Subject: blue light for looking at and cutting gels

Hello,

We fit out teaching laboratories for molecular biology and need a slim bench-top blue LED gel illuminator, 2,000 a year. Students look at stained DNA gels and cut bands out of them. Their stains take up light at 470 nm and glow above 560 nm.

The gels are bare and wet, up to 120 x 70 mm and 10 mm thick, and are slid on from a tray. The whole gel must be lit. Eyes need protection from the blue light during viewing and cutting, and cutting needs both hands. Anything the user moves between gels should need no more than 8 N from a gloved hand, without lifting the unit.

Benches are crowded. Please stay within 240 x 240 mm, and 55 mm high when put away, at no more than 2 kg. It must run from our stock adapter: 24 V, 1.25 A, barrel plug 5.5 x 2.1 mm, centre positive, with a 10 mm plug body.

Rooms are at 5 to 40 °C. Buffer gets spilled and must not reach the electrics. Everything is wiped with water and with 70% ethanol. A gel should not warm by more than 10 K in half an hour. Expect 50 N from a hand leaning on the cutting surface. Someone will also hold the unit down and force whatever opens past its end, with about 30 N at its edge.

The maker builds metal-cased laboratory instruments. He can tool up for two moulded pieces at most, and assembles by hand at one bench.

Regards,
Laboratory purchasing

---

**What the brief asks for**

A wet gel has to be lit from end to end while little blue light reaches the eyes. The hard cases are a spill, a cutting hand at 50 N, and 30 N on the edge of an open cover with the unit held down.

**1. Light from two sides, low over the gel**

A lamp panel under a clear stage would fit in 55 mm, but its LEDs would point at the user's eyes, and the eye filter would have to stop the full beam. I send the light sideways across a black stage instead.

One row of LEDs is not enough. The row stands 79 mm from the gel's middle, so a 70 mm gel lies 44 to 114 mm away. Treated as a line source, it falls off by 114/44 = 2.6. With two facing rows the sums are 1/44 + 1/114 at the edges and 2/79 in the middle, a ratio of 1.24.

Each row has 40 LEDs of 470 nm, staggered over 123 mm, which covers the gel's 120 mm. A blue acrylic lens with a dome over each LED narrows the beams. Each window's head, 20 mm above the floor, cuts off steep rays.

**2. One casting makes a well without seams**

Folded sheet would need joints where the floor meets the light housings, just where buffer collects. The base is one die casting in aluminium A380, 210 x 210 mm, with two blocks 30 mm high and the floor between them. The left side is open, so a gel slides in and a spill runs out. A ramp on the right covers the lead to the front row.

The well's walls lean by 3°. There the die's halves shut on each other and form both light windows without slides. Only the rear wall, with switch and socket, needs one.

**3. A surface for scalpels**

Acrylic would scratch and craze, so the stage is 2 mm soda-lime glass, painted black on its back, 163 x 102 mm. It lies flush in silicone, 0.3 mm under it and 0.5 mm round it. Under it are 1.7 mm of cast floor and then the 2 mm steel bottom plate, so it is backed over its whole area. Silicone also seals a 2 mm clear pane into each window.

**4. A screen that stays where it is left**

A loose screen needs a hand or a stand while cutting, and a prop gives only fixed angles. I use a lid with friction in its hinge. The hinge is at the front, so the raised lid faces the user while the hands reach in round its sides.

The lid is a milled 6061-T6 frame with a 3 mm amber filter of hard-coated polycarbonate, because acrylic would craze when wiped with ethanol. It weighs about 0.31 kg with its centre 97 mm from the axis: 0.31 x 9.81 x 97 = about 300 N mm. I aim for 570 N mm of friction and accept 450 to 700, so the weakest hinge still holds 1.5 times the weight's moment.

Friction washers under a screw would slacken. Instead, each hardened 4.4 mm shaft turns in an open spring curl whose free bore is 0.09 mm smaller. Both bands are the same part, turned end for end: one tightens as the lid opens, the other as it shuts.

**5. The forced lid**

At 95° the frame's nose meets two polyurethane bumpers, about 6.1 mm from the axis. 30 N at 191 mm gives 30 x 191 / 6.1 = 940 N, or 470 N lifting each shaft.
- Hinge shaft: 470 x 3.6 / 8.4 = 200 MPa in the journal and 470 x 8.6 / 11.9 = 340 MPa at the inner screw's hole, both low for hardened 420 steel.
- Inner hinge screw: 470 x 17.1 / 8.5 = 945 N, or 190 MPa of shear over 5.03 mm².
- Hinge bar: I estimate up to 200 MPa of the 240 at which it yields.
- Hinge band: the thinnest margin. I estimate that one corner of its neck may reach yield if the bar's groove is milled large. Before release the groove's height above the axis, drawn 3.12 mm, needs an upper limit that rules this out, or the neck must be widened.

**6. Current and heat**

Five LEDs and 100 ohm make a string, and eight strings a row. At 125 mA a row needs 5 x 3.3 + 1.6 = 18.1 V at most. A sixth LED would raise this to 21.4 V and leave 1.4 V for the diode and the regulator together when the adapter is 5% low. Two linear current sources draw 0.25 A in all, or 6 W.

The LEDs' heat passes through a bonded pad and an aluminium bracket into the base, so no fan is needed. Top and sides have 0.073 m²; at 10 W/m²K they settle 6 / 0.73 = 8 K above the room.

**Making, at 2,000 a year**

The two moulds go to the base and the lens.
- Base: die cast, drilled and tapped in a jig, powder coated. Walls are 2.5 mm, the roof 3 mm.
- Lens: injection moulded, with 1.5 mm walls and 2° draft.
- Lid frame and hinge bar: milled in two set-ups each and anodised; inside corners are round.
- Retainer, bottom plate, brackets: laser cut; the brackets are bent, then drilled clear of the bend.
- Filter: routed from coated sheet, with 0.5 mm of room all round to expand.
- Hinge shafts: turned, milled flat, hardened, journals ground.
- Hinge bands: C45 strip, cut and curled soft, then hardened and nickel plated.
- Stage and panes: cut glass.
- Pads, foam cushions, bumpers: cut on steel-rule dies.
- LED and driver boards: FR4, etched, placed and reflowed.
- Bought: rocker switch, DC socket, M3 screws, lock nuts, washers, feet, amber glasses.

**Assembly**

1. Press each greased shaft into its band, try the torque, and screw both bands to the hinge bar.
2. Lay filter, cushions and retainer in the frame, and screw on the shafts.
3. Build each light row on its bracket.
4. Set stage and panes in silicone; stick in the bumpers.
5. Screw the hinge bar down from inside the base and try the lid's torque again.
6. Fit the driver board, light rows and switch; press the leads into the slotted pegs.
7. Close the bottom, stick on the feet, test, and pack with four pairs of amber glasses.

**Check against the brief**

- Gel 120 x 70 x 10 mm: met for size, with 29 mm between stage and shut lid. Evenness is to be tested.
- 470 nm in, glow above 560 nm out: to be tested on the first filters.
- Eyes protected: to be tested through the filter; missed beside the lid, where blue light escapes at the open left side and over the ramp on the right, and nothing switches it off when the lid is up. Four pairs of amber glasses, not in the model yet, therefore come with each unit, for two students at it and a neighbour on either side; anyone else near the lit unit needs a pair too. Before release, the blue light behind them must be measured. The miss stays open: side shields and a switch for the fully open lid must be added, unless the buyer agrees to rely on glasses; that answer isn't in yet.
- Both hands free: met for every hinge that passes its torque test, 450 N mm or more against 300 when new. What wear leaves of this has to be tested too.
- 8 N: (570 + 300) / 158 = 5.5 N at the finger scoops, 6.3 N at the upper torque limit. The friction is an estimate, to be tested. There is no adjuster, so a hinge outside the limits is rejected. The switch takes 3 N.
- Unit not lifted: met by calculation. With the lid upright, the stiffest hinge tips with 4.4 N x 198 mm = 880 N mm, against about 1,220 from the base's weight.
- 240 x 240 mm: met for the unit itself, 210 x 214 with the rocker and 228 deep with the lid fully open. The adapter's plug stands 23 mm out of the rear wall, so together they take 210 + 23 = 233 mm of bench, plus the lead's bend. The fully open lid leans another 14 mm out over the front, well above the bench, which makes 247 from plug to lid, a miss; left upright, it stays within the 233. Whether plug, lead and overhang count is still to be asked of the buyer; if they do, the lid must stop sooner and the socket sit deeper.
- 55 mm high: met, 47 mm shut.
- 2 kg: met by estimate, 1.6 kg; the steel plate alone is 0.63 kg.
- Adapter: met, 0.25 A of 1.25 A; the 13 mm port takes the plug.
- 50 N on the stage: to be tested.
- 30 N on the lid: to be tested. If nobody holds the base, it tips at about 5 N.
- Spills: to be tested, above all at the unsealed switch, port and vents; any that leaks needs a guard. The left side has no lip, so liquid runs onto the bench, and the unit must not be carried with a gel on it.
- Wiping: met for water; to be tested with ethanol on the amber filter. This is hard-coated polycarbonate, as acrylic would take only water and mild detergent. Its routed edges have no coat, so they must be tried as well.
- 10 K: estimated at about 8 K with the top bare, to be tested under the shut lid, which holds heat in.
- 40 °C room: the regulators may reach 116 °C of 125 allowed; to be measured, as is the hinge's torque at 5 °C.
- Two moulds, hand assembly: met.

design.py (build123d, millimetres) builds the pieces and their assembly, and ends with product, the parts list, where each made piece names the folder of its shop programs. Its other words: bodies: what moves as one, the first standing still; joins: how the copies of a body hold; joints: a tree, each at 0 in the pose drawn; after: joints that move first; holds_by: the pair that keeps a setting, or hand, or load; loose: taken away before the rest moves; flexible: thin and springy; stops: copies that meet at the end of a range; followers: pushed along until they touch; springs: their two ends; cables: drawn only; order: each copy with the way it comes from, and how far; show: about six seconds of the product at work; bends: pressed aside as the other moves; in_place: wound, tied or threaded where it sits; yearly: how many are made in a year; spec: the ratings, loads, sizes and flows of such a product; harnesses: wires and cables with their ends, holds and runs, cut to length. Part 1 of 2:

FILE: design.py
"""Slim blue LED gel illuminator: two light rows face each other across a black stage, under an amber lid."""
import math

from build123d import *


# Base
BASE, BASE_H, BASE_R, BEVEL = 210, 30, 20, 3
WALL, ROOF = 2.5, 3
DRAFT, CORE_DRAFT, WELL_DRAFT = 1, 2, 3  # the die's halves shut on the well's walls
FLOOR, COVE, ROOT_R = 5, 1, 0.5
WELL, WELL_Y, WELL_X = 120, -7.5, 70  # between the blocks, its middle, where their walls turn away
REAR_SPLAY, FRONT_SPLAY = 38, 25
RAMP_FOOT, RAMP_HEAD, RIM_H = 71, 90, 13
WINDOW_W, WINDOW_TOP = 130, 25
REST_D, REST_H, REST_X, REST_Y = 12, 4, 61, 92
BOSS_D, BOSS_Z, POST = 6, 21, 91
BOSS_THREAD = 5.5
BAY_FORKS, WAY_FORKS = [(-5, 93), (45, 93)], [(96, 45), (96, -55)]  # slotted pegs that hold the leads
FORK_GAP, FORK_SLOT, FORK_DEEP = 0.4, 2, 6  # gap: over the plate, which shuts the slots
SWITCH_X, SWITCH_Z, SWITCH_CUT = 72, 14, (19.5, 13.2)  # the cut-out is 19.4 x 13 after coating
SWITCH_SEAT = BASE / 2 - 1  # sunk, to leave a panel of 2 for the catches
PORT_X, PORT_D = -50, 13  # takes plug bodies to 12

# Stage, windows, bottom plate and feet
STAGE_W, STAGE_L, STAGE_R, STAGE_X = 163, 102, 0.5, -16
GLASS_T, BED, JOINT = 2, 0.3, 0.5  # silicone lies under each glass and round its edge
GLASS_W, GLASS_H, GLASS_FOOT = 128, 23, 1.5  # a clear pane shuts each light window
PLATE_T, PLATE_IN, PLATE_GAP = 2, 1, 0.4  # in: how far it lies up inside the base
VENTS, VENT_PITCH, VENT_W, VENT_L = 16, 8, 3, 17
FOOT_D, FOOT_H, FOOT_X, FOOT_Y = 10, 3, 84, 96

# Lid
LID_W, LID_L, LID_T, LID_R, BORDER = 200, 196, 9, 20, 15
PANE_R, LID_BEVEL_W, LID_BEVEL_H, LID_ROUND, LID_BREAK = 5, 3.5, 2, 1, 0.4
FILTER_T, FILTER_LAP, FILTER_GAP = 3, 2.5, 0.5
CUSHION_L, CUSHION_W, CUSHION_T, CUSHION_ROOM = 20, 2.8, 1.5, 1  # foam takes up the sheet's scatter
RETAINER_T, RETAINER_W, RETAINER_FRONT, RETAINER_R, RETAINER_GAP = 2, 6.5, 3.8, 1.8, 0.25
RETAINER_SUNK = 0.3  # the frame lands on the rests, the screw heads stay clear
EAR, REAR_EAR_L, REAR_EAR_X, SIDE_EAR_L, SIDE_EAR_Y, SCREW_IN = 4, 40, 63, 28, -66, 6
SCOOP_L, SCOOP_IN, SCOOP_H, SCOOP_Y, SCOOP_R = 30, 5, 5.5, 65, 4.5
LID_THREAD = 4.8
TILT, WIDEST = 31, 95  # at its widest the frame's nose meets the two bumpers

# Hinge
AXIS_Y, AXIS_Z, NOSE = -95.5, 36, 5  # nose: from the axis to the lid's front edge
BAR_L, BAR_W, BAR_H, BAR_R = 131, 9, 10.5, 4
NOTCH_W, NOTCH_BACK, NOTCH_TOP = 135.2, 5, 5.2  # back and top: from the axis
SHAFT_D, JOURNAL_L, SHAFT_TIP, SHAFT_X = 4.4, 11.5, 0.5, 65.6
COLLAR_D, COLLAR_L, TONGUE_L, TONGUE_T, TONGUE_HOLES = 7, 1.5, 15, 2, (5, 13.5)
BAND_T, BAND_W, BAND_GRIP, BAND_WRAP, BAND_TIP, BAND_X = 0.8, 7, 0.09, 275, 1, BAR_L / 2  # grip: how far the free bore lies under the shaft's size
LEAF_W, LEAF_L, LEAF_CORNER, LEAF_RELIEF, LEAF_HOLES = 7, 36.5, 1.5, 6, (16.5, 24.5, 32.5)  # the middle hole holds the leaf in the bar
BAR_POCKET, BAR_THREAD, BAR_GAP, SEAT_CORE = 7.3, 4.9, 0.3, 1
SEAT_W, SEATS = 6.6, [(0.5, 21), (28, 36.5)]  # from the bar's end; the leaf screw's head lies between them
GROOVE_W, GROOVE_L, GROOVE_R = 6.6, 10.5, 2.5  # leaves the curl free to spread
GROOVE_TOP = 3.12  # from the axis; the roof backs the curl when the lid is forced against its stop
BUMPER_L, BUMPER_W, BUMPER_T, BUMPER_SUNK, BUMPER_X, BUMPER_Y = 12, 2.5, 1.5, 1, 74, -101.2  # under the nose, beside the shafts

# Light rows
LEDS, LED_PITCH, LED_ROWS, LED_Z, LED_BACK = 20, 6.3, 6, 13, 19  # back: from the window to the board
PCB_T, BOARD_HOLE, STRIP_L, STRIP_H, STRIP_R, STRIP_SCREW, LEAD_X = 1.6, 3.2, 166, 22, 1, 72, -80
ROW_AMPS, STRING, BALLAST, LED_VOLTS = 0.125, 5, 100, (2.8, 3.3)  # LEDs and ohms in a string, an LED's lowest and highest drop
LENS_L, LENS_H, LENS_T, LENS_TRAY, LENS_DEEP, DOME_R, DOME_H = 154, 20, 1.5, 133, 2.4, 3.6, 1.6
PAD_T, BRACKET_T, BEND_R, RELIEF = 0.5, 2, 2, 2.5
FLANGE_W, FLANGE_L, FLANGE_SCREW = 44, 12, (15, 7.5)

# Driver board, with its socket for a 5.5 x 2.1 barrel plug
DRIVER_L, DRIVER_W, DRIVER_X, DRIVER_Y = 62, 23, -55, 89.7
DRIVER_HOLES = [(-17, -5.5), (19, -5.5)]
SOCKET_FRONT, SOCKET_AXIS, SOCKET_DEEP, SOCKET_Y = 13.7, 6.5, 9.5, 87.8
SOCKET_TABS = [Pos(0, 0), Pos(0, -6), Pos(4.7, -3) * Rot(Z=90)]
PLUG_D, PLUG_L = 10, 26

# Rocker switch, as sold
ROCKER_SWITCH_L = 21  # rim length, in front of the panel
ROCKER_SWITCH_W = 15  # rim width
ROCKER_SWITCH_RIM = 2  # rim thickness
ROCKER_SWITCH_CUT_L = 19.2  # cut-out length
ROCKER_SWITCH_CUT_W = 13  # cut-out width
ROCKER_SWITCH_PANEL_MIN = 0.8  # thinnest panel
ROCKER_SWITCH_PANEL_MAX = 2.5  # thickest panel
ROCKER_SWITCH_DEPTH = 12.5  # body depth behind the panel's front, without the tabs
ROCKER_SWITCH_TILT = 10  # tilt of the rocker to either side
ROCKER_SWITCH_TAB_W = 4.8  # width of the push-on tabs
ROCKER_SWITCH_TAB_L = 7.5  # length of the tabs
ROCKER_SWITCH_TABS = [[0, 0], [7, 0]]  # tabs' places, x and y
ROCKER_SWITCH_FORCE = 3  # rated push on the rocker's end, N
STEM_D, STEM_BORE, STEM_L, CHAMBER_L, CHAMBER_W, CHAMBER_DEEP = 3.8, 2.5, 8.8, 16, 5, 11.5  # the rocker's hollow stem, and the room it swings in
PLUNGER_D, PLUNGER_L = 2.4, 4.5
CLICK_WIRE, CLICK_D, CLICK_FREE, CLICK_FITTED, CLICK_RATE = 0.3, 2.2, 8, 5.7, 1.7  # the plunger's coil spring
BLADE_L, BLADE_W, BLADE_T, BLADE_SLOPE = 12, 3, 0.4, 12

SCREW_D, PITCH, CLEAR = 3, 0.5, 3.4  # all screws are M3
PAN_HEAD, PAN_H = 5.6, 2.4  # ISO 7045 M3
WASHER_D, WASHER_BORE, WASHER_T = 9, 3.2, 0.8  # ISO 7093 M3
SINK_D, SUNK_HEAD, SUNK_H = 6.3, 5.5, 1.65  # ISO 7046 M3: countersink, head, its height

# Sizes that follow
SIDES = (-1, 1)
PANE_W, PANE_L = LID_W - 2 * BORDER, LID_L - 2 * BORDER
LID_AXIS_Y, LID_AXIS_Z = NOSE - LID_L / 2, AXIS_Z - BASE_H - REST_H
RETAINER_SEAT = RETAINER_SUNK + RETAINER_T
REBATE = RETAINER_SEAT + CUSHION_ROOM + FILTER_T
BAND_R = SHAFT_D / 2
LEAF_Z = AXIS_Z - SHAFT_D / 2 - BAND_T
BAR_Z = BASE_H + BAR_GAP  # the bar bears on the leaves, clear of the base
FORK_Z = PLATE_IN + FORK_GAP
BRACKET_Y = WELL / 2 + LED_BACK + PCB_T + PAD_T
PORT_Z = BOSS_Z - PCB_T - SOCKET_AXIS
SOCKET_AT = (PORT_X - DRIVER_X, DRIVER_Y - SOCKET_Y)
STEM = Pos(Z=ROCKER_SWITCH_RIM / 2) * Rot(Y=180 - ROCKER_SWITCH_TILT)  # from the rocker's pivot toward the blade
PLUNGER_REACH = CLICK_FITTED + PLUNGER_L - PLUNGER_D / 2
BLADE_CREST = (PLUNGER_REACH * math.cos(math.radians(ROCKER_SWITCH_TILT + BLADE_SLOPE)) + PLUNGER_D / 2) / math.cos(math.radians(BLADE_SLOPE))
FULCRUM_Z, PLUNGER_LIFT = ROCKER_SWITCH_RIM / 2 - BLADE_CREST - BLADE_T, round(CLICK_FITTED + PLUNGER_L - BLADE_CREST, 2)
POSTS = [(i * POST, j * POST) for i in SIDES for j in SIDES]
BRACKET_BOSSES = [(i * FLANGE_SCREW[0], WELL_Y + j * (BRACKET_Y + FLANGE_SCREW[1])) for j in SIDES for i in SIDES]
DRIVER_BOSSES = [(DRIVER_X + x, DRIVER_Y - y) for x, y in DRIVER_HOLES]
BAR_SCREWS = [(i * (BAND_X - x), AXIS_Y) for i in SIDES for x in LEAF_HOLES[::2]]
BAR_HOLES = [(i * (BAND_X - x), 0) for i in SIDES for x in LEAF_HOLES[::-i]]
BUMPERS = [(i * BUMPER_X, BUMPER_Y) for i in SIDES]
HINGE_SCREWS = [(i * (SHAFT_X + x), LID_AXIS_Y) for i in SIDES for x in TONGUE_HOLES]
RETAINER_SCREWS = [(i * x, y) for i in SIDES for x, y in ((REAR_EAR_X, PANE_L / 2 + SCREW_IN), (PANE_W / 2 + SCREW_IN, SIDE_EAR_Y))]
CUSHIONS = [place for i in SIDES for place in (Pos(i * REAR_EAR_X, (PANE_L + CUSHION_W) / 2), Pos(i * (PANE_W + CUSHION_W) / 2, SIDE_EAR_Y) * Rot(Z=90))]
LED_SPOTS = [[((k - (LEDS - 1) / 2 + j / 4) * LED_PITCH, j * LED_ROWS / 2) for k in range(LEDS)] for j in SIDES]
UP, DOWN = (Align.CENTER, Align.CENTER, Align.MIN), (Align.CENTER, Align.CENTER, Align.MAX)


def drill_depth(thread):
    return round(thread + 1.5 * PITCH + 0.05, 1)


def tapped_hole(thread):
    """A blind thread with the tap drill's run-out under it."""
    with BuildPart(mode=Mode.PRIVATE) as hole:
        Cylinder(SCREW_D / 2, thread, align=DOWN)
        Cylinder((SCREW_D - PITCH) / 2, drill_depth(thread), align=DOWN)
    return hole.part


def from_below(spots, z):
    return [Pos(x, y, z) * Rot(X=180) for x, y in spots]


def blocks(inset, height, bevel):
    """The front and rear block, before they are trimmed to the outline."""
    with BuildPart(mode=Mode.PRIVATE) as part:
        for side, splay in zip(SIDES, (FRONT_SPLAY, REAR_SPLAY)):
            near, reach = WELL_Y + side * WELL / 2, BASE / 2
            far = near + side * reach * math.tan(math.radians(splay))
            with BuildSketch():
                Polygon(*[(-WELL_X, near), (WELL_X, near), (WELL_X + reach, far), (-WELL_X - reach, far)][::side], align=None)
                offset(amount=-inset, kind=Kind.INTERSECTION)
            extrude(amount=height, taper=WELL_DRAFT)
        chamfer(part.edges().group_by(Axis.Z)[-1], bevel)
    return part.part


def hull(inset, height, bevel, draft, deck, cove=0):
    """Both blocks and the deck between them, inside the rounded outline."""
    with BuildPart(mode=Mode.PRIVATE) as outline:
        with BuildSketch():
            RectangleRounded(BASE - 2 * inset, BASE - 2 * inset, BASE_R - inset)
        extrude(amount=height, taper=draft)
        chamfer(outline.edges().group_by(Axis.Z)[-1], bevel)
    with BuildPart(mode=Mode.PRIVATE) as part:
        with BuildSketch(Plane.XZ):
            Polygon((-BASE, 0), (BASE / 2 + 1, 0), *deck, align=None)
        extrude(amount=BASE, both=True)
        add(blocks(inset, height, bevel))
        if cove:
            fillet(part.edges(Select.NEW).filter_by(lambda edge: edge.center().Z >= FLOOR and edge.center().X < BASE / 2 + 1), cove)
        add(outline.part, mode=Mode.INTERSECT)
    return part.part


def stage_recess():
    """Room for the stage and its silicone, from z = 0 up."""
    with BuildPart(mode=Mode.PRIVATE) as recess:
        with BuildSketch():
            RectangleRounded(STAGE_W + 2 * JOINT, STAGE_L + 2 * JOINT, STAGE_R + JOINT)
        extrude(amount=BED + GLASS_T)
        fillet(recess.edges().group_by(Axis.Z)[0], JOINT)
    return recess.part


def base_outside():
    deck = [(BASE / 2 + 1, RIM_H - BEVEL - 1), (BASE / 2 - BEVEL, RIM_H), (RAMP_HEAD, RIM_H), (RAMP_FOOT, FLOOR), (-BASE, FLOOR)]
    with BuildPart(mode=Mode.PRIVATE) as part:
        add(hull(0, BASE_H, BEVEL, DRAFT, deck, COVE))
        with BuildSketch(Plane.XY.offset(FLOOR)):  # the floor runs level up to both windows
            with Locations((0, WELL_Y)):
                Rectangle(WINDOW_W + 2, WELL + 2 * FLOOR * math.tan(math.radians(WELL_DRAFT)))
        extrude(amount=2 * COVE, taper=-WELL_DRAFT, mode=Mode.SUBTRACT)
        with BuildSketch(Plane.XY.offset(BASE_H)):  # lid rests
            with Locations((-REST_X, REST_Y), (REST_X, REST_Y)):
                Circle(REST_D / 2)
        extrude(amount=REST_H, taper=15)
        fillet(part.edges(Select.LAST).group_by(Axis.Z)[0], ROOT_R)
        fillet(part.edges().group_by(Axis.Z)[-1], 1)
        with BuildSketch(Plane.XY.offset(BASE_H)):  # seats of the hinge leaves, under the bar
            for start, end in SEATS:
                with Locations(*[(i * (BAND_X - (start + end) / 2), AXIS_Y) for i in SIDES]):
                    RectangleRounded(end - start, SEAT_W, 2.5)
        extrude(amount=LEAF_Z - BASE_H, taper=WELL_DRAFT)
        fillet(part.edges(Select.LAST).group_by(Axis.Z)[0], ROOT_R)
        with BuildSketch(Plane.XY.offset(BASE_H)):  # the bumpers' seats run out in the bevel
            with Locations(*[(x, y - BUMPER_W / 2) for x, y in BUMPERS]):
                RectangleRounded(BUMPER_L + 0.6, 2 * BUMPER_W, 0.5)
        extrude(amount=-BUMPER_SUNK, mode=Mode.SUBTRACT)
        with Locations((STAGE_X, WELL_Y, FLOOR - GLASS_T - BED)):  # the stage lies flush
            add(stage_recess(), mode=Mode.SUBTRACT)
    return part.part


def boss(height):
    """Hangs from the roof, with a fillet at its root."""
    tip, root = BOSS_D / 2, BOSS_D / 2 + height * math.tan(math.radians(DRAFT))
    with BuildPart(mode=Mode.PRIVATE) as part:
        with BuildSketch(Plane.XZ) as half:
            Polygon((0, 0), (tip, 0), (root, height), (root + 1.5, height), (root + 1.5, height + 0.1), (0, height + 0.1), align=None)
            fillet(half.vertices().sort_by_distance((root, height))[0], 1)
        revolve()
    return part.part


def fork(height):
    """A boss with a slot along x, into which the leads are pressed."""
    with BuildPart(mode=Mode.PRIVATE) as part:
        add(boss(height))
        with BuildSketch(Plane.YZ) as slot:
            Trapezoid(FORK_SLOT, FORK_DEEP, 90 - CORE_DRAFT, align=(Align.CENTER, Align.MIN))
            fillet(slot.vertices().group_by(Axis.Y)[-1], 0.7)
        extrude(amount=BOSS_D, both=True, mode=Mode.SUBTRACT)
    return part.part


def base_inside():
    """The room under the shell: it opens the two light windows, and a wire way runs under the ramp."""
    deck = [(BASE / 2 + 1, RIM_H - BEVEL - WALL - 2), (BASE / 2 - BEVEL - 1, RIM_H - WALL), (RAMP_HEAD + 0.5, RIM_H - WALL),
            (RAMP_FOOT + 0.5, FLOOR - WALL), (RAMP_FOOT - 1, PLATE_IN), (-BASE, PLATE_IN)]
    top = BASE_H - ROOF
    with BuildPart(mode=Mode.PRIVATE) as part:
        with BuildSketch():
            with Locations((0, WELL_Y)):
                Rectangle(WINDOW_W + 1, WELL + 6 * WALL)
        extrude(amount=WINDOW_TOP, taper=CORE_DRAFT)
        add(blocks(0, BASE_H, BEVEL), mode=Mode.INTERSECT)
        add(hull(WALL, top, BEVEL / 2, CORE_DRAFT, deck))
        with BuildSketch(Plane.XY.offset(top)):  # the rests are cored
            with Locations((-REST_X, REST_Y), (REST_X, REST_Y)):
                Circle(REST_D / 2 - WALL)
        extrude(amount=REST_H, taper=15)
        fillet(part.edges().group_by(Axis.Z)[-1], ROOT_R)
        with BuildSketch(Plane.XY.offset(top)):  # so are the leaves' seats
            with Locations(*[(i * (BAND_X - LEAF_L / 2), AXIS_Y) for i in SIDES]):
                SlotOverall(LEAF_L, LEAF_W)
        extrude(amount=SEAT_CORE, taper=15)
        fillet(part.edges(Select.LAST).group_by(Axis.Z)[-1], ROOT_R)
        for spots, z in ((POSTS, PLATE_IN), (BRACKET_BOSSES + DRIVER_BOSSES, BOSS_Z)):
            with Locations(*[(x, y, z) for x, y in spots]):
                add(boss(top - z), mode=Mode.SUBTRACT)
        for spots, root, turn in ((BAY_FORKS, top, 0), (WAY_FORKS, RIM_H - WALL, 90)):
            with Locations(*[Pos(x, y, FORK_Z) * Rot(Z=turn) for x, y in spots]):
                add(fork(root - FORK_Z), mode=Mode.SUBTRACT)
    return part.part


def base_ports(reach):
    """The switch's seat and cut-out and the plug's hole, from inside the rear wall to reach outside it."""
    rear = Plane.XZ.offset(-SWITCH_SEAT)
    with BuildPart(mode=Mode.PRIVATE) as part:
        with BuildSketch(rear):
            with Locations((SWITCH_X, SWITCH_Z)):
                Rectangle(*SWITCH_CUT)
            with Locations((PORT_X, PORT_Z)):
                Circle(PORT_D / 2)
        extrude(amount=WALL + 0.5)
        with BuildSketch(rear):
            with Locations((SWITCH_X, SWITCH_Z)):
                RectangleRounded(ROCKER_SWITCH_L + 0.8, ROCKER_SWITCH_W + 0.8, 1.2)
            with Locations((PORT_X, PORT_Z)):
                Circle(PORT_D / 2)
        extrude(amount=-reach)
    return part.part


def make_base():
    with BuildPart() as base:
        add(base_outside())
        add(base_inside(), mode=Mode.SUBTRACT)
        add(base_ports(WALL), mode=Mode.SUBTRACT)
        with Locations(*from_below(POSTS, PLATE_IN), *from_below(BRACKET_BOSSES + DRIVER_BOSSES, BOSS_Z)):
            add(tapped_hole(BOSS_THREAD), mode=Mode.SUBTRACT)
        with Locations(*[(x, y, LEAF_Z) for x, y in BAR_SCREWS]):
            Hole(CLEAR / 2, depth=LEAF_Z - BASE_H + ROOF)
    return base.part


def make_bottom_plate():
    inset = WALL + PLATE_GAP
    with BuildPart() as plate:
        with BuildSketch():
            RectangleRounded(BASE - 2 * inset, BASE - 2 * inset, BASE_R - inset)
            with Locations((0, WELL_Y)), GridLocations(VENT_PITCH, WELL + VENT_L - VENT_W, VENTS, 2):
                SlotOverall(VENT_L, VENT_W, rotation=90, mode=Mode.SUBTRACT)
            with Locations(*POSTS):
                Circle(CLEAR / 2, mode=Mode.SUBTRACT)
        extrude(amount=PLATE_T)
    return plate.part


def make_stage():
    """Smooth on top; the guide lines and the black are on its back."""
    with BuildPart() as stage:
        with BuildSketch():
            RectangleRounded(STAGE_W, STAGE_L, STAGE_R)
        extrude(amount=GLASS_T)
    return stage.part


def make_stage_seal():
    """Beds the glass and fills the joint round it, level with the floor."""
    with BuildPart() as seal:
        add(stage_recess())
        with Locations((0, 0, BED)):
            add(make_stage(), mode=Mode.SUBTRACT)
    return seal.part


def make_window_glass():
    with BuildPart() as glass:
        Box(GLASS_W, GLASS_H, GLASS_T, align=UP)
    return glass.part


def make_window_seal():
    """Fills the joints at both jambs and the lintel, and the lap on the floor's edge; the well lies toward +z."""
    foot, underside = (Align.CENTER, Align.MIN), -GLASS_FOOT - GLASS_H / 2
    lintel = Plane(Pos(0, underside, GLASS_T + BED) * Rot(X=WELL_DRAFT - 90)).offset(WINDOW_TOP)
    with BuildPart() as seal:
        with BuildSketch():
            with Locations((0, -GLASS_H / 2)):
                Trapezoid(WINDOW_W + 1 - 2 * GLASS_FOOT * math.tan(math.radians(CORE_DRAFT)), WINDOW_TOP, 90 - CORE_DRAFT, align=foot)
        extrude(amount=GLASS_T + BED)
        split(bisect_by=lintel, keep=Keep.BOTTOM)
        add(make_window_glass(), mode=Mode.SUBTRACT)
        with BuildSketch(Plane.XY.offset(GLASS_T)):
            with Locations((0, underside + FLOOR)):
                Rectangle(GLASS_W, GLASS_FOOT + GLASS_H - FLOOR, align=foot)
        extrude(amount=BED, mode=Mode.SUBTRACT)
    return seal.part


def make_bumper():
    with BuildPart() as bumper:
        with BuildSketch():
            RectangleRounded(BUMPER_L, BUMPER_W, 0.5)
        extrude(amount=BUMPER_T)
    return bumper.part


def pane_outline(grow=0):
    with BuildSketch(mode=Mode.PRIVATE) as outline:
        RectangleRounded(PANE_W + 2 * grow, PANE_L + 2 * grow, PANE_R + grow)
    return outline.sketch


def retainer_outline(grow=0):
    x, y = PANE_W / 2 + RETAINER_W, PANE_L / 2 + RETAINER_W
    with BuildSketch(mode=Mode.PRIVATE) as outline:
        with Locations((0, y)):
            Rectangle(2 * x, PANE_L + RETAINER_W + RETAINER_FRONT, align=(Align.CENTER, Align.MAX))
        with Locations((-REAR_EAR_X, y), (REAR_EAR_X, y)):
            Rectangle(REAR_EAR_L, 2 * EAR)
        with Locations((-x, SIDE_EAR_Y), (x, SIDE_EAR_Y)):
            Rectangle(2 * EAR, SIDE_EAR_L)
        fillet(outline.vertices(), RETAINER_R)
        if grow:
            offset(amount=grow)
    return outline.sketch


def lid_reliefs():
    """Cuts in the frame's underside, each with its depth: the hinge bar's notch, the tongues' seats and the finger scoops."""
    with BuildSketch(mode=Mode.PRIVATE) as notch:
        with Locations((0, LID_AXIS_Y + NOTCH_BACK)):
            RectangleRounded(NOTCH_W, BORDER, 1.6, align=(Align.CENTER, Align.MAX))
    with BuildSketch(mode=Mode.PRIVATE) as seats:
        with Locations((0, LID_AXIS_Y)):
            RectangleRounded(2 * (SHAFT_X + COLLAR_L + TONGUE_L + 1.5), COLLAR_D + 0.1, 1.6)
    with BuildSketch(mode=Mode.PRIVATE) as scoops:
        with Locations((-LID_W / 2, SCOOP_Y), (LID_W / 2, SCOOP_Y)):
            RectangleRounded(2 * SCOOP_IN, SCOOP_L, SCOOP_R)
    return [(notch.sketch, LID_AXIS_Z + NOTCH_TOP), (seats.sketch, LID_AXIS_Z), (scoops.sketch, SCOOP_H)]


def make_lid_frame():
    with BuildPart() as frame:
        with BuildSketch():
            RectangleRounded(LID_W, LID_L, LID_R)
            add(pane_outline(), mode=Mode.SUBTRACT)
        extrude(amount=LID_T)
        top = frame.faces().sort_by(Axis.Z)[-1]
        chamfer(top.inner_wires()[0].edges(), LID_BEVEL_W, LID_BEVEL_H, reference=top)
        chamfer(frame.faces().sort_by(Axis.Z)[-1].outer_wire().edges(), LID_BREAK)
        fillet(frame.faces().sort_by(Axis.Z)[0].outer_wire().edges(), LID_ROUND)
        extrude(pane_outline(FILTER_LAP + FILTER_GAP), REBATE, mode=Mode.SUBTRACT)
        for outline, depth in [(retainer_outline(RETAINER_GAP), RETAINER_SEAT), *lid_reliefs()]:
            extrude(outline, depth, dir=(0, 0, 1), mode=Mode.SUBTRACT)
        with Locations(*from_below(RETAINER_SCREWS, RETAINER_SEAT), *from_below(HINGE_SCREWS, LID_AXIS_Z)):
            add(tapped_hole(LID_THREAD), mode=Mode.SUBTRACT)
    return frame.part


def make_filter():
    with BuildPart() as pane:
        extrude(pane_outline(FILTER_LAP), FILTER_T)
    return pane.part


def make_cushion():
    """Drawn free; the retainer squeezes it by a third."""
    with BuildPart() as cushion:
        with BuildSketch():
            RectangleRounded(CUSHION_L, CUSHION_W, 0.5)
        extrude(amount=CUSHION_T)
    return cushion.part


def make_retainer():
    with BuildPart() as retainer:
        with BuildSketch():
            add(retainer_outline())
            add(pane_outline(), mode=Mode.SUBTRACT)
        extrude(amount=RETAINER_T)
        with Locations(*from_below(RETAINER_SCREWS, 0)):
            CounterSinkHole(CLEAR / 2, SINK_D / 2, counter_sink_angle=90)
    return retainer.part


def bar_pockets():
    """Room for the two leaves and their seats, open at the bar's ends."""
    with BuildSketch(mode=Mode.PRIVATE) as pockets:
        with Locations(*[(i * (BAND_X - LEAF_L / 2 + 1.5), 0) for i in SIDES]):
            RectangleRounded(LEAF_L + 5, BAR_POCKET, 2.6)
    return pockets.sketch


def make_hinge_bar():
    """Covers both bands and clamps their leaves; z = 0 is the hinge's axis."""
    bottom, top, leaf = BAR_Z - AXIS_Z, BASE_H + BAR_H - AXIS_Z, -SHAFT_D / 2
    with BuildPart() as bar:
        with BuildSketch(Plane.XY.offset(bottom)):
            Rectangle(BAR_L, BAR_W)
        extrude(amount=top - bottom)
        fillet(bar.edges().filter_by(Axis.X).group_by(Axis.Z)[-1], BAR_R)
        with BuildSketch(Plane.XY.offset(bottom)):
            add(bar_pockets())
        extrude(amount=leaf - bottom, mode=Mode.SUBTRACT)
        with BuildPart(mode=Mode.PRIVATE) as groove:  # round-roofed groove for a curl
            with BuildSketch(Plane.XY.offset(bottom)):
                SlotCenterToCenter(2 * GROOVE_L, GROOVE_W)
            extrude(amount=GROOVE_TOP - bottom)
            fillet(groove.edges().group_by(Axis.Z)[-1], GROOVE_R)
        with GridLocations(BAR_L, 0, 2, 1):
            add(groove.part, mode=Mode.SUBTRACT)
        with Locations(*from_below(BAR_HOLES, leaf)):
            add(tapped_hole(BAR_THREAD), mode=Mode.SUBTRACT)
    return bar.part


def make_hinge_shaft():
    """Along x: the journal at -x, the collar from x = 0, then the flat tongue under the axis."""
    with BuildPart() as shaft:
        with BuildSketch(Plane.YZ):
            Circle(SHAFT_D / 2)
        extrude(amount=-JOURNAL_L)
        chamfer(shaft.edges().sort_by(Axis.X)[0], SHAFT_TIP)
        with BuildSketch(Plane.YZ):
            Circle(COLLAR_D / 2)
        extrude(amount=COLLAR_L + TONGUE_L)
        with BuildSketch(Plane.YZ.offset(COLLAR_L)):
            Circle(COLLAR_D)
            Rectangle(COLLAR_D + 1, TONGUE_T, align=(Align.CENTER, Align.MAX), mode=Mode.SUBTRACT)
        extrude(amount=TONGUE_L, mode=Mode.SUBTRACT)
        with Locations(*[(x, 0) for x in TONGUE_HOLES]):
            Hole(CLEAR / 2)
    return shaft.part


def band_leaf():
    """The band's flat part; its outer end lies at x = 0, and the curl rises from y = 0."""
    with BuildSketch(mode=Mode.PRIVATE) as leaf:
        Rectangle(LEAF_L, LEAF_W, align=(Align.MAX, Align.CENTER))
        Rectangle(BAND_W + LEAF_RELIEF, LEAF_W, align=(Align.MAX, Align.MAX), mode=Mode.SUBTRACT)
        chamfer(leaf.vertices().group_by(Axis.X)[0], LEAF_CORNER)
        fillet(leaf.vertices().sort_by_distance((-BAND_W - LEAF_RELIEF, 0))[0], 1)
        with Locations(*[(-x, 0) for x in LEAF_HOLES]):
            Circle(CLEAR / 2, mode=Mode.SUBTRACT)
    return leaf.sketch


def make_hinge_band():
    """An open curl, drawn as the shaft spreads it; free, it is curled tighter by its grip."""
    with BuildPart() as band:
        with BuildSketch(Plane.XY.offset(-BAND_R - BAND_T)):
            add(band_leaf())
        extrude(amount=BAND_T)
        with BuildSketch(Plane.XZ):
            with Locations((0, -BAND_R)):
                Rectangle(BAND_W, BAND_T, align=Align.MAX)
        revolve(axis=Axis((0, 0, 0), (-1, 0, 0)), revolution_arc=BAND_WRAP)
        extrude(band.faces(Select.LAST).filter_by(GeomType.PLANE).sort_by(Axis.Y)[-1], BAND_TIP)  # the tip stays straight
    return band.part


def strip_outline(length, height, hole=BOARD_HOLE):
    with BuildSketch(mode=Mode.PRIVATE) as outline:
        RectangleRounded(length, height, STRIP_R)
        with GridLocations(2 * STRIP_SCREW, 0, 2, 1):
            Circle(hole / 2, mode=Mode.SUBTRACT)
    return outline.sketch


def make_led_board():
    with BuildPart() as board:
        extrude(strip_outline(STRIP_L, STRIP_H), PCB_T)
    return board.part


def make_thermal_pad():
    with BuildPart() as pad:
        extrude(strip_outline(LENS_L, LENS_H), PAD_T)
    return pad.part


def lens_inside():
    with BuildPart(mode=Mode.PRIVATE) as room:
        with BuildSketch():
            RectangleRounded(LENS_TRAY - 2 * LENS_T, LENS_H - 2 * LENS_T, 0.8)
        extrude(amount=LENS_DEEP, taper=CORE_DRAFT)
        fillet(room.edges().group_by(Axis.Z)[-1], 0.5)
    return room.part


def make_lens():
    """A shallow blue tray over the LEDs, with a dome in front of each."""
    top = LENS_DEEP + LENS_T
    with BuildPart() as dome:
        Sphere(DOME_R)
        split(bisect_by=Plane.XY.offset(DOME_R - DOME_H))
    with BuildPart() as lens:
        extrude(strip_outline(LENS_L, LENS_H, CLEAR), LENS_T)
        with BuildSketch(Plane.XY.offset(LENS_T)):
            RectangleRounded(LENS_TRAY, LENS_H, 2)
        extrude(amount=top - LENS_T, taper=CORE_DRAFT)
        add(lens_inside(), mode=Mode.SUBTRACT)
        with Locations(*[(x, y, top + DOME_H - DOME_R) for row in LED_SPOTS for x, y in row]):
            add(dome.part)
    return lens.part


BEND_Y = BOSS_Z - LED_Z - BEND_R - BRACKET_T  # where the bracket's flange leaves its web


def bracket_web():
    with BuildSketch(mode=Mode.PRIVATE) as web:
        RectangleRounded(LENS_L, STRIP_H, 2)
        with Locations((0, BEND_Y)):
            Rectangle(FLANGE_W, STRIP_H, align=(Align.CENTER, Align.MIN), mode=Mode.SUBTRACT)
        with Locations(*[(i * (FLANGE_W + RELIEF) / 2, BEND_Y - RELIEF) for i in SIDES]):
            SlotOverall(STRIP_H, RELIEF, rotation=90, align=(Align.MIN, Align.CENTER), mode=Mode.SUBTRACT)
    return web.sketch


def make_heat_bracket():
    """The web's face toward the pad lies on z = 0; the flange turns away from it."""
    inner = BRACKET_T + BEND_R
    with BuildPart() as bracket:
        extrude(bracket_web(), -BRACKET_T)
        with BuildSketch(Plane.XZ.offset(-BEND_Y)):
            Rectangle(FLANGE_W, BRACKET_T, align=(Align.CENTER, Align.MAX))
        revolve(axis=Axis((0, BEND_Y, -inner), (-1, 0, 0)), revolution_arc=90)
        with Locations((0, BEND_Y + BEND_R, -inner)):
            Box(FLANGE_W, BRACKET_T, FLANGE_L - inner, align=(Align.CENTER, Align.MIN, Align.MAX))
        with GridLocations(2 * STRIP_SCREW, 0, 2, 1):
            Hole(CLEAR / 2)
        with Locations(*[Pos(i * FLANGE_SCREW[0], BEND_Y + inner, -FLANGE_SCREW[1]) * Rot(X=-90) for i in SIDES]):
            Hole(CLEAR / 2, depth=BRACKET_T)
    return bracket.part


def make_driver_board():
    with BuildPart() as board:
        with BuildSketch():
            RectangleRounded(DRIVER_L, DRIVER_W, STRIP_R)
            with Locations(*DRIVER_HOLES):
                Circle(BOARD_HOLE / 2, mode=Mode.SUBTRACT)
            with Locations(SOCKET_AT), Locations(*SOCKET_TABS):
                SlotOverall(3, 1, mode=Mode.SUBTRACT)
        extrude(amount=PCB_T)
    return board.part


# Bought parts
def make_dc_socket():
    mouth = Pos(0, -SOCKET_FRONT, SOCKET_AXIS) * Rot(X=-90)
    with BuildPart() as socket:
        with Locations((0, -SOCKET_FRONT, 0)):
            Box(9, 3.5, 11, align=(Align.CENTER, Align.MIN, Align.MIN))
            Box(9, 14.5, SOCKET_AXIS, align=(Align.CENTER, Align.MIN, Align.MIN))
        with Locations(mouth):
            Cylinder(4, 14.5, align=UP)
            Cylinder(3.2, SOCKET_DEEP, align=UP, mode=Mode.SUBTRACT)
        with Locations(mouth * Pos(Z=1)):
            Cylinder(1, SOCKET_DEEP, align=UP)
        with Locations(Pos(Z=1)), Locations(*SOCKET_TABS):
            Box(2.4, 0.4, 4.5, align=DOWN)
    return socket.part


def make_adapter_plug():
    """Barrel plug 5.5 x 2.1, centre plus."""
    with BuildPart() as plug:
        with BuildSketch(Plane.XZ):
            Polygon((0, 0), (1.05, 0), (1.05, -SOCKET_DEEP), (2.75, -SOCKET_DEEP), (2.75, 0), (PLUG_D / 2, 0),
                    (PLUG_D / 2, 18), (3, PLUG_L), (0, PLUG_L), align=None)
        revolve()
    return plug.part


def make_rocker_switch_housing():
    with BuildPart() as housing:
        with Locations((0, 0, ROCKER_SWITCH_RIM / 2)):
            Box(ROCKER_SWITCH_L, ROCKER_SWITCH_W, ROCKER_SWITCH_RIM)
        fillet(housing.edges().filter_by(Axis.Z), 1)
        chamfer(housing.faces().sort_by(Axis.Z)[-1].edges(), 0.5)
        with Locations((0, 0, -ROCKER_SWITCH_DEPTH / 2)):
            Box(ROCKER_SWITCH_CUT_L - 0.3, ROCKER_SWITCH_CUT_W - 0.3, ROCKER_SWITCH_DEPTH)
        with BuildSketch(Plane.XZ):  # snap wedges at both ends; their slopes take every panel thickness
            end = ROCKER_SWITCH_CUT_L / 2 - 0.2
            Polygon((end, -ROCKER_SWITCH_PANEL_MIN), (end + 0.75, -ROCKER_SWITCH_PANEL_MAX - 0.4), (end, -ROCKER_SWITCH_DEPTH * 0.65), align=None)
            mirror(about=Plane.YZ)
        extrude(amount=ROCKER_SWITCH_CUT_W * 0.22, both=True)
        with Locations((0, 0, -2.5 - ROCKER_SWITCH_L / 10)):  # well for the rocker
            Box(ROCKER_SWITCH_CUT_L - 2.3, ROCKER_SWITCH_CUT_W - 1.7, ROCKER_SWITCH_L, align=(Align.CENTER, Align.CENTER, Align.MIN), mode=Mode.SUBTRACT)
        with Locations(Location((0, 0, ROCKER_SWITCH_RIM / 2), (90, 0, 0))):
            Cylinder(0.65, ROCKER_SWITCH_CUT_W - 0.8, mode=Mode.SUBTRACT)  # the rocker's pivots snap in here
        with Locations(*[(x, y, -ROCKER_SWITCH_DEPTH - ROCKER_SWITCH_TAB_L / 2) for x, y in ROCKER_SWITCH_TABS]):
            Box(0.8, ROCKER_SWITCH_TAB_W, ROCKER_SWITCH_TAB_L)
        with Locations(*[Location((x, y, -ROCKER_SWITCH_DEPTH - ROCKER_SWITCH_TAB_L * 0.6), (0, 90, 0)) for x, y in ROCKER_SWITCH_TABS]):
            Cylinder(ROCKER_SWITCH_TAB_W / 7, 2, mode=Mode.SUBTRACT)
        Box(CHAMBER_L, CHAMBER_W, CHAMBER_DEEP, align=DOWN, mode=Mode.SUBTRACT)
        with BuildSketch(Plane.XZ):  # the middle tab ends in the blade's fulcrum, the outer one hooks over its end as the fixed contact
            Polygon((-0.4, -CHAMBER_DEEP), (0.4, -CHAMBER_DEEP), (0, FULCRUM_Z), align=None)
            with Locations((ROCKER_SWITCH_TABS[1][0], -CHAMBER_DEEP)):
                Rectangle(0.8, CHAMBER_DEEP + FULCRUM_Z, align=(Align.CENTER, Align.MIN))
            with Locations((ROCKER_SWITCH_TABS[1][0] + 0.4, FULCRUM_Z)):
                Rectangle(2.4, 0.8, align=(Align.MAX, Align.MIN))
        extrude(amount=BLADE_W / 2, both=True)
    return housing.part


def make_rocker_switch_rocker():
    r, slope = ROCKER_SWITCH_CUT_L / 2 - 1.3, math.tan(math.radians(ROCKER_SWITCH_TILT))
    top = ROCKER_SWITCH_RIM / 2 + 0.3  # height of the V's bottom above the pivot
    with BuildPart() as level:
        with BuildSketch(Plane.XZ):
            Circle(r)
            Polygon((0, top), (r, top + r * slope), (r, -2), (-r, -2), (-r, top + r * slope), align=None, mode=Mode.INTERSECT)
        extrude(amount=ROCKER_SWITCH_CUT_W / 2 - 1, both=True)
        with Locations(Location((0, 0, 0), (90, 0, 0))):
            Cylinder(0.6, ROCKER_SWITCH_CUT_W - 0.9)
        with BuildSketch(Plane(Location((0.55 * r, 0, top + 0.55 * r * slope), (0, -ROCKER_SWITCH_TILT, 0)))):
            Rectangle(r * 0.4, 0.6)  # I: on
        extrude(amount=-0.2, mode=Mode.SUBTRACT)
        with BuildSketch(Plane(Location((-0.55 * r, 0, top + 0.55 * r * slope), (0, ROCKER_SWITCH_TILT, 0)))):
            Circle(r * 0.2)  # O: off
            Circle(r * 0.2 - 0.5, mode=Mode.SUBTRACT)
        extrude(amount=-0.2, mode=Mode.SUBTRACT)
    with BuildPart() as rocker:
        with Locations(Location((0, 0, ROCKER_SWITCH_RIM / 2), (0, -ROCKER_SWITCH_TILT, 0))):
            add(level.part)
        with Locations(STEM):
            Cylinder(STEM_D / 2, STEM_L, align=UP)
            Cylinder(STEM_BORE / 2, STEM_L, align=UP, mode=Mode.SUBTRACT)
    return rocker.part


def make_rocker_switch_spring():
    with BuildPart() as spring:
        Cylinder(CLICK_D / 2, CLICK_FITTED, align=UP)
        Hole(CLICK_D / 2 - CLICK_WIRE)
    return spring.part


def make_rocker_switch_plunger():
    with BuildPart() as plunger:
        Cylinder(PLUNGER_D / 2, PLUNGER_L - PLUNGER_D / 2, align=DOWN)
        Sphere(PLUNGER_D / 2)
    return plunger.part


def make_rocker_switch_blade():
    """The plunger climbs one flank and snaps down the other."""
    drop = BLADE_L / 2 * math.tan(math.radians(BLADE_SLOPE))
    with BuildPart() as blade:
        with BuildSketch(Plane.XZ):
            Polygon((0, 0), (BLADE_L / 2, -drop), (BLADE_L / 2, BLADE_T - drop), (0, BLADE_T), align=None)
            mirror(about=Plane.YZ)
        extrude(amount=BLADE_W / 2, both=True)
    return blade.part


def cross_recess():
    with BuildPart(mode=Mode.PRIVATE) as cross:
        with PolarLocations(0, 2, angular_range=180):
            Box(SCREW_D, SCREW_D / 5, SCREW_D / 2, align=DOWN)
        Cone(SCREW_D / 5, SCREW_D / 2, SCREW_D / 2, align=DOWN, mode=Mode.INTERSECT)
    return cross.part


def make_pan_screw(length):
    """ISO 7045 M3."""
    with BuildPart() as screw:
        Cylinder(PAN_HEAD / 2, PAN_H, align=UP)
        fillet(screw.edges().sort_by(Axis.Z)[-1], PAN_H / 2)
        Cylinder(SCREW_D / 2, length, align=DOWN)
        with Locations((0, 0, PAN_H)):
            add(cross_recess(), mode=Mode.SUBTRACT)
    return screw.part


def make_retainer_screw():
    """ISO 7046 M3 x 6."""
    with BuildPart() as screw:
        Cone(SCREW_D / 2, SINK_D / 2, SUNK_H, align=DOWN)
        Cylinder(SUNK_HEAD / 2, SUNK_H, align=DOWN, mode=Mode.INTERSECT)
        Cylinder(SCREW_D / 2, 6, align=DOWN)
        add(cross_recess(), mode=Mode.SUBTRACT)
    return screw.part


def make_lens_washer():
    """Spreads the screw's load on the acrylic."""
    with BuildPart() as washer:
        Cylinder(WASHER_D / 2, WASHER_T, align=UP)
        Hole(WASHER_BORE / 2)
    return washer.part


def make_lock_nut():
    """ISO 10511 M3."""
    with BuildPart() as nut:
        with BuildSketch():
            RegularPolygon(5.5 / 2, 6, major_radius=False)
        extrude(amount=2.4)
        Cylinder(2.5, 4, align=UP)
        Hole(SCREW_D / 2)
    return nut.part


def make_foot():
    with BuildPart() as foot:
        Cone(FOOT_D / 2 - 0.8, FOOT_D / 2, FOOT_H, align=DOWN)
    return foot.part

# Places
PLATE = Pos(Z=FOOT_H)
ON_FEET = PLATE * Pos(Z=PLATE_T - PLATE_IN)
AXIS = ON_FEET * Pos(0, AXIS_Y, AXIS_Z)
TILTED = AXIS * Rot(X=TILT)
LID = TILTED * Pos(0, -LID_AXIS_Y, -LID_AXIS_Z)
RETAINER = LID * Pos(Z=RETAINER_SUNK)
STAGE = ON_FEET * Pos(STAGE_X, WELL_Y, FLOOR - GLASS_T)
BAYS = [ON_FEET * Pos(0, WELL_Y) * Rot(Z=turn) for turn in (180, 0)]  # front, rear
WINDOWS = [bay * Pos(Y=WELL / 2) * Rot(X=90 - WELL_DRAFT) * Pos(0, GLASS_FOOT + GLASS_H / 2, -GLASS_T - BED) for bay in BAYS]
ROWS = [bay * Pos(0, BRACKET_Y, LED_Z) * Rot(X=90) for bay in BAYS]
EARS = [row * Pos(i * STRIP_SCREW, 0, PAD_T + PCB_T + LENS_T) for row in ROWS for i in SIDES]
DRIVER = ON_FEET * Pos(DRIVER_X, DRIVER_Y, BOSS_Z) * Rot(X=180)
SWITCH = ON_FEET * Pos(SWITCH_X, SWITCH_SEAT, SWITCH_Z) * Rot(X=-90)
PLUG = ON_FEET * Pos(PORT_X, SOCKET_Y + SOCKET_FRONT, PORT_Z) * Rot(X=-90)

if __name__ == "__main__":
    shaft, band, cushion, foot, nut = make_hinge_shaft(), make_hinge_band(), make_cushion(), make_foot(), make_lock_nut()
    bracket, pad, strip, lens = make_heat_bracket(), make_thermal_pad(), make_led_board(), make_lens()
    glass, seal, bumper, washer, sunk = make_window_glass(), make_window_seal(), make_bumper(), make_lens_washer(), make_retainer_screw()
    m3x5, m3x6, m3x10, m3x12 = (make_pan_screw(length) for length in (5, 6, 10, 12))
    assembly = Compound(children=[
        ON_FEET * make_base(),  # Base-1
        PLATE * make_bottom_plate(),  # Bottom plate-1
        STAGE * make_stage(),  # Stage-1
        STAGE * Pos(Z=-BED) * make_stage_seal(),  # Stage seal-1
        *[window * glass for window in WINDOWS],  # Window glass
        *[window * seal for window in WINDOWS],  # Window seal
        *[ON_FEET * Pos(x, y, BASE_H - BUMPER_SUNK) * bumper for x, y in BUMPERS],  # Bumper
        LID * make_lid_frame(),  # Lid frame-1
        LID * Pos(Z=REBATE - FILTER_T) * make_filter(),  # Amber filter-1
        *[RETAINER * Pos(Z=RETAINER_T) * place * cushion for place in CUSHIONS],  # Cushion
        RETAINER * make_retainer(),  # Retainer-1
        AXIS * make_hinge_bar(),  # Hinge bar-1
        TILTED * Rot(Z=180) * Pos(X=SHAFT_X) * shaft,  # Hinge shaft-1
        TILTED * Pos(X=SHAFT_X) * shaft,  # Hinge shaft-2
        AXIS * Rot(Z=180) * Pos(X=BAND_X) * band,  # Hinge band-1
        AXIS * Pos(X=BAND_X) * band,  # Hinge band-2
        *[row * bracket for row in ROWS],  # Heat bracket
        *[row * pad for row in ROWS],  # Thermal pad
        *[row * Pos(Z=PAD_T) * strip for row in ROWS],  # LED board
        *[row * Pos(Z=PAD_T + PCB_T) * lens for row in ROWS],  # Lens
        DRIVER * make_driver_board(),  # Driver board-1
        DRIVER * Pos(*SOCKET_AT, PCB_T) * make_dc_socket(),  # DC socket-1
        PLUG * make_adapter_plug(),  # Adapter plug-1
        SWITCH * make_rocker_switch_housing(),  # Switch housing-1
        SWITCH * make_rocker_switch_rocker(),  # Switch rocker-1
        SWITCH * STEM * make_rocker_switch_spring(),  # Switch spring-1
        SWITCH * STEM * Pos(Z=PLUNGER_REACH) * make_rocker_switch_plunger(),  # Switch plunger-1
        SWITCH * Pos(Z=FULCRUM_Z) * make_rocker_switch_blade(),  # Switch blade-1
        *[RETAINER * place * sunk for place in from_below(RETAINER_SCREWS, 0)],  # Retainer screw
        *[LID * place * m3x6 for place in from_below(HINGE_SCREWS, LID_AXIS_Z - TONGUE_T)],  # Hinge screw
        *[AXIS * place * m3x5 for place in from_below(BAR_HOLES[1::3], LEAF_Z - AXIS_Z)],  # Leaf screw
        *[ON_FEET * place * m3x10 for place in from_below(BAR_SCREWS, BASE_H - ROOF + SEAT_CORE)],  # Bar screw
        *[ear * washer for ear in EARS],  # Lens washer
        *[ear * Pos(Z=WASHER_T) * m3x12 for ear in EARS],  # Lens screw
        *[row * place * nut for row in ROWS for place in from_below([(i * STRIP_SCREW, 0) for i in SIDES], -BRACKET_T)],  # Lens nut
        *[ON_FEET * place * m3x6 for place in from_below(BRACKET_BOSSES, BOSS_Z - BRACKET_T)],  # Bracket screw
        *[ON_FEET * place * m3x6 for place in from_below(DRIVER_BOSSES, BOSS_Z - PCB_T)],  # Board screw
        *[PLATE * place * m3x6 for place in from_below(POSTS, 0)],  # Plate screw
        *[PLATE * Pos(i * FOOT_X, j * FOOT_Y) * foot for i in SIDES for j in SIDES],  # Foot
    ])


def at(place, x=0, y=0, z=0):
    return [round(v, 2) for v in (place * Pos(x, y, z)).position]


def copies(name, count, first=1):
    return [f"{name}-{k}" for k in range(first, first + count)]


def put(names, way, travel=40):
    return {"put": names, "from": way, "travel": travel}


def light_row(k, name):
    way = [0, 3 - 2 * k, 0]
    steps = [put([f"{piece}-{k}"], way) for piece in ("Thermal pad", "LED board", "Lens")]
    steps += [put(copies(piece, 2, 2 * k - 1), way) for piece in ("Lens washer", "Lens screw")]
    return {"group": name, "steps": [{"put": [f"Heat bracket-{k}"]}, *steps, put(copies("Lens nut", 2, 2 * k - 1), [-v for v in way])]}


def hinge(k, name):
    """The greased shaft is pressed into its band as far as its collar, and the pair's torque is tried."""
    return {"group": name, "steps": [{"put": [f"Hinge band-{k}"]}, put([f"Hinge shaft-{k}"], [2 * k - 3, 0, 0])]}


def pair(name, first, second, forks, run, nets, amps):
    """A red and a black wire, side by side, pressed into the base's forks on their way."""
    wires = [[net, f"a.{pin}", f"b.{pin}", f"AWG26 {colour}", amps] for pin, (net, colour) in enumerate(zip(nets, ("red", "black")), 1)]
    holds = {f"f{k}": {"by": "Base-1", "at": at(ON_FEET, x, y, FORK_Z + deep), "along": along} for k, (x, y, deep, along) in enumerate(forks, 1)}
    return {"name": name, "after": "@switch", "ends": {"a": first, "b": second}, "holds": holds, "runs": [["a", *run, "b"]], "wires": wires}


def lid_curve(start, end, reach):
    """The hand's force: the bands' friction, and the lid's weight for or against it."""
    way, angles = math.copysign(1, end - start), [start + (end - start) * k / 4 for k in range(5)]
    return [[round(a, 1), round((HINGE_TORQUE + way * LID_MOMENT * math.cos(math.radians(a + TILT))) / reach, 1)] for a in angles]


def lid_act(name, start, end, x, y, z):
    return {"act": name, "joint": "lid", "from": start, "to": end, "grip": "Lid frame-1", "at": at(LID, x, y, z), "hold": "Base-1",
            "by": [*BANDS, "grease"], "curve": lid_curve(start, end, y - LID_AXIS_Y), "source": "worked"}


def switch_act(name, start, end, x):
    return {"act": name, "joint": "switch", "from": start, "to": end, "grip": "Switch rocker-1", "at": at(SWITCH * Pos(Z=1) * Rot(Y=-ROCKER_SWITCH_TILT), x, 0, 2.5),
            "hold": "Base-1", "by": ["Switch spring-1", CLICK], "source": "worked; the peak is the data sheet's",
            "curve": [[start + (end - start) * share, force] for share, force in ((0, ROCKER_SWITCH_FORCE), (0.4, 2.4), (0.6, -0.5), (0.95, -1.1), (1, 2))]}


def plug_act(name, start, end, curve):
    return {"act": name, "joint": "plug", "from": start, "to": end, "grip": "Adapter plug-1", "at": at(PLUG, z=12), "hold": "Base-1",
            "by": ["contact leaf inside the bought socket"], "curve": curve, "source": "usual for barrel plugs"}


# Each band is spread by its shaft and grips it as a wrapped band does; one tightens as the lid shuts, the other as it opens.
HINGE_TORQUE = 570  # N mm, both bands, greased; 450 to 700 passes on the mounted lid
LID_MOMENT = 300  # N mm, shut
BANDS = [["Hinge band-1", "Hinge shaft-1"], ["Hinge band-2", "Hinge shaft-2"]]
FIRST, SECOND = FORK_DEEP - 1, FORK_DEEP - 3.5  # where the first and the second lead lie in a fork
ABOVE, BELOW, BEHIND, IN_FRONT, RIGHT = [0, 0, 1], [0, 0, -1], [0, 1, 0], [0, -1, 0], [1, 0, 0]
UNDER_LID = [0, math.sin(math.radians(TILT)), -math.cos(math.radians(TILT))]
SHUT, OPEN = -TILT, WIDEST - TILT
ROCKER = f"rectangular rocker switch 21 x 15, cut-out 19.2 x 13, 1-pole, 6 A, operating force {ROCKER_SWITCH_FORCE} N (its spring: free length {CLICK_FREE}, {CLICK_RATE} N/mm)"
CLICK, TAB_PITCH = ["Switch plunger-1", "Switch blade-1"], ROCKER_SWITCH_TABS[1][0]
INTO_STEM = [-math.sin(math.radians(ROCKER_SWITCH_TILT)), math.cos(math.radians(ROCKER_SWITCH_TILT)), 0]
SEALS = ["Stage seal-1", *copies("Window seal", 2)]
GOLD = "#d0bb4c anodised"

product = {
    "name": "Slim blue LED gel illuminator",
    "yearly": 2000,
    "pieces": {
        "Base": {"folder": "base", "material": "aluminium A380", "finish": "white paint"},
        "Bottom plate": {"folder": "bottom_plate", "material": "steel DC01", "finish": "white paint"},
        "Stage": {"folder": "stage", "material": "soda-lime glass", "finish": "black paint"},  # only its back is painted
        "Stage seal": {"folder": "stage_seal", "material": "silicone", "finish": "white rubber"},
        "Window glass": {"folder": "window_glass", "material": "soda-lime glass", "finish": "clear"},
        "Window seal": {"folder": "window_seal", "material": "silicone", "finish": "white rubber"},
        "Bumper": {"folder": "bumper", "material": "rubber PU", "finish": "white rubber"},
        "Lid frame": {"folder": "lid_frame", "material": "aluminium 6061-T6", "finish": GOLD},
        "Amber filter": {"folder": "amber_filter", "material": "polycarbonate", "finish": "#e8a000 clear plastic"},  # hard-coated on both faces
        "Cushion": {"folder": "cushion", "material": "foam", "finish": "black rubber"},
        "Retainer": {"folder": "retainer", "material": "aluminium 5052-H32", "finish": GOLD},
        "Hinge bar": {"folder": "hinge_bar", "material": "aluminium 6061-T6", "finish": GOLD},
        "Hinge shaft": {"folder": "hinge_shaft", "material": "stainless steel 420", "finish": "stainless steel"},
        "Hinge band": {"folder": "hinge_band", "material": "steel C45", "finish": "nickel", "flexible": True},
        "Heat bracket": {"folder": "heat_bracket", "material": "aluminium 5052-H32", "finish": "aluminium"},
        "Thermal pad": {"folder": "thermal_pad", "material": "silicone", "finish": "grey rubber"},  # filled to carry heat, adhesive on both faces
        "LED board": {"folder": "led_board", "material": "FR4", "finish": "black plastic"},
        "Lens": {"folder": "lens", "material": "acrylic", "finish": "#1c2f8c clear plastic"},
        "Driver board": {"folder": "driver_board", "material": "FR4", "finish": "green plastic"},
        "DC socket": {"bought": "DC barrel socket 5.5 x 2.1, for boards, 24 V 2.5 A", "material": "pbt", "finish": "black plastic", "grams": 1.7},
        "Adapter plug": {"bought": "DC barrel plug 5.5 x 2.1 on the lead of a 24 V 1.25 A adapter", "material": "pvc", "finish": "black plastic", "grams": 5},
        "Switch housing": {"bought": ROCKER, "material": "pa66", "finish": "black plastic", "grams": 2.8},
        "Switch rocker": {"bought": ROCKER, "material": "pa66", "finish": "black plastic", "grams": 0.9},
        "Switch spring": {"bought": ROCKER, "material": "spring steel", "finish": "steel", "grams": 0.03},
        "Switch plunger": {"bought": ROCKER, "material": "pa66", "finish": "white plastic", "grams": 0.02},
        "Switch blade": {"bought": ROCKER, "material": "brass", "finish": "silver", "grams": 0.15},
        "Retainer screw": {"bought": "ISO 7046 countersunk cross-head screw M3 x 6", "material": "stainless steel 304", "finish": "stainless steel", "grams": 0.4,
                           "threads": [{"male": True, "d": SCREW_D, "pitch": PITCH, "from": [0, 0, -SUNK_H], "to": [0, 0, -6]}]},
        "Hinge screw": {"bought": "ISO7045 M3x6"},
        "Leaf screw": {"bought": "ISO7045 M3x5"},
        "Bar screw": {"bought": "ISO7045 M3x10"},
        "Lens washer": {"bought": "large or penny washer ISO7093 M3, 9 x 0.8, zinc steel", "material": "mild steel", "finish": "zinc steel", "grams": 0.35},
        "Lens screw": {"bought": "ISO7045 M3x12"},
        "Lens nut": {"bought": "ISO10511 M3"},
        "Bracket screw": {"bought": "ISO7045 M3x6"},
        "Board screw": {"bought": "ISO7045 M3x6"},
        "Plate screw": {"bought": "ISO7045 M3x6"},
        "Foot": {"bought": "FOOT 10x3"},
    },
    "bodies": {
        "base": ["Base-1"],
        "lid": ["Lid frame-1", "Amber filter-1", "Retainer-1", *copies("Cushion", 4), *copies("Hinge shaft", 2),
                *copies("Retainer screw", 4), *copies("Hinge screw", 4)],
        "rocker": ["Switch rocker-1", "Switch spring-1"],
        "plunger": ["Switch plunger-1"],
        "plug": ["Adapter plug-1"],
    },
    "joins": [["Switch housing-1", "Base-1", "snap"], ["DC socket-1", "Driver board-1", "solder"],
              ["Stage-1", "Stage seal-1", "glue"], *[[f"Window glass-{k}", f"Window seal-{k}", "glue"] for k in (1, 2)],
              *[[name, "Base-1", "glue"] for name in SEALS + copies("Bumper", 2)],
              *[[f"Thermal pad-{k}", f"{piece}-{k}", "glue"] for k in (1, 2) for piece in ("Heat bracket", "LED board")],
              *[[name, "Amber filter-1", "glue"] for name in copies("Cushion", 4)], *[[name, "Bottom plate-1", "glue"] for name in copies("Foot", 4)]],
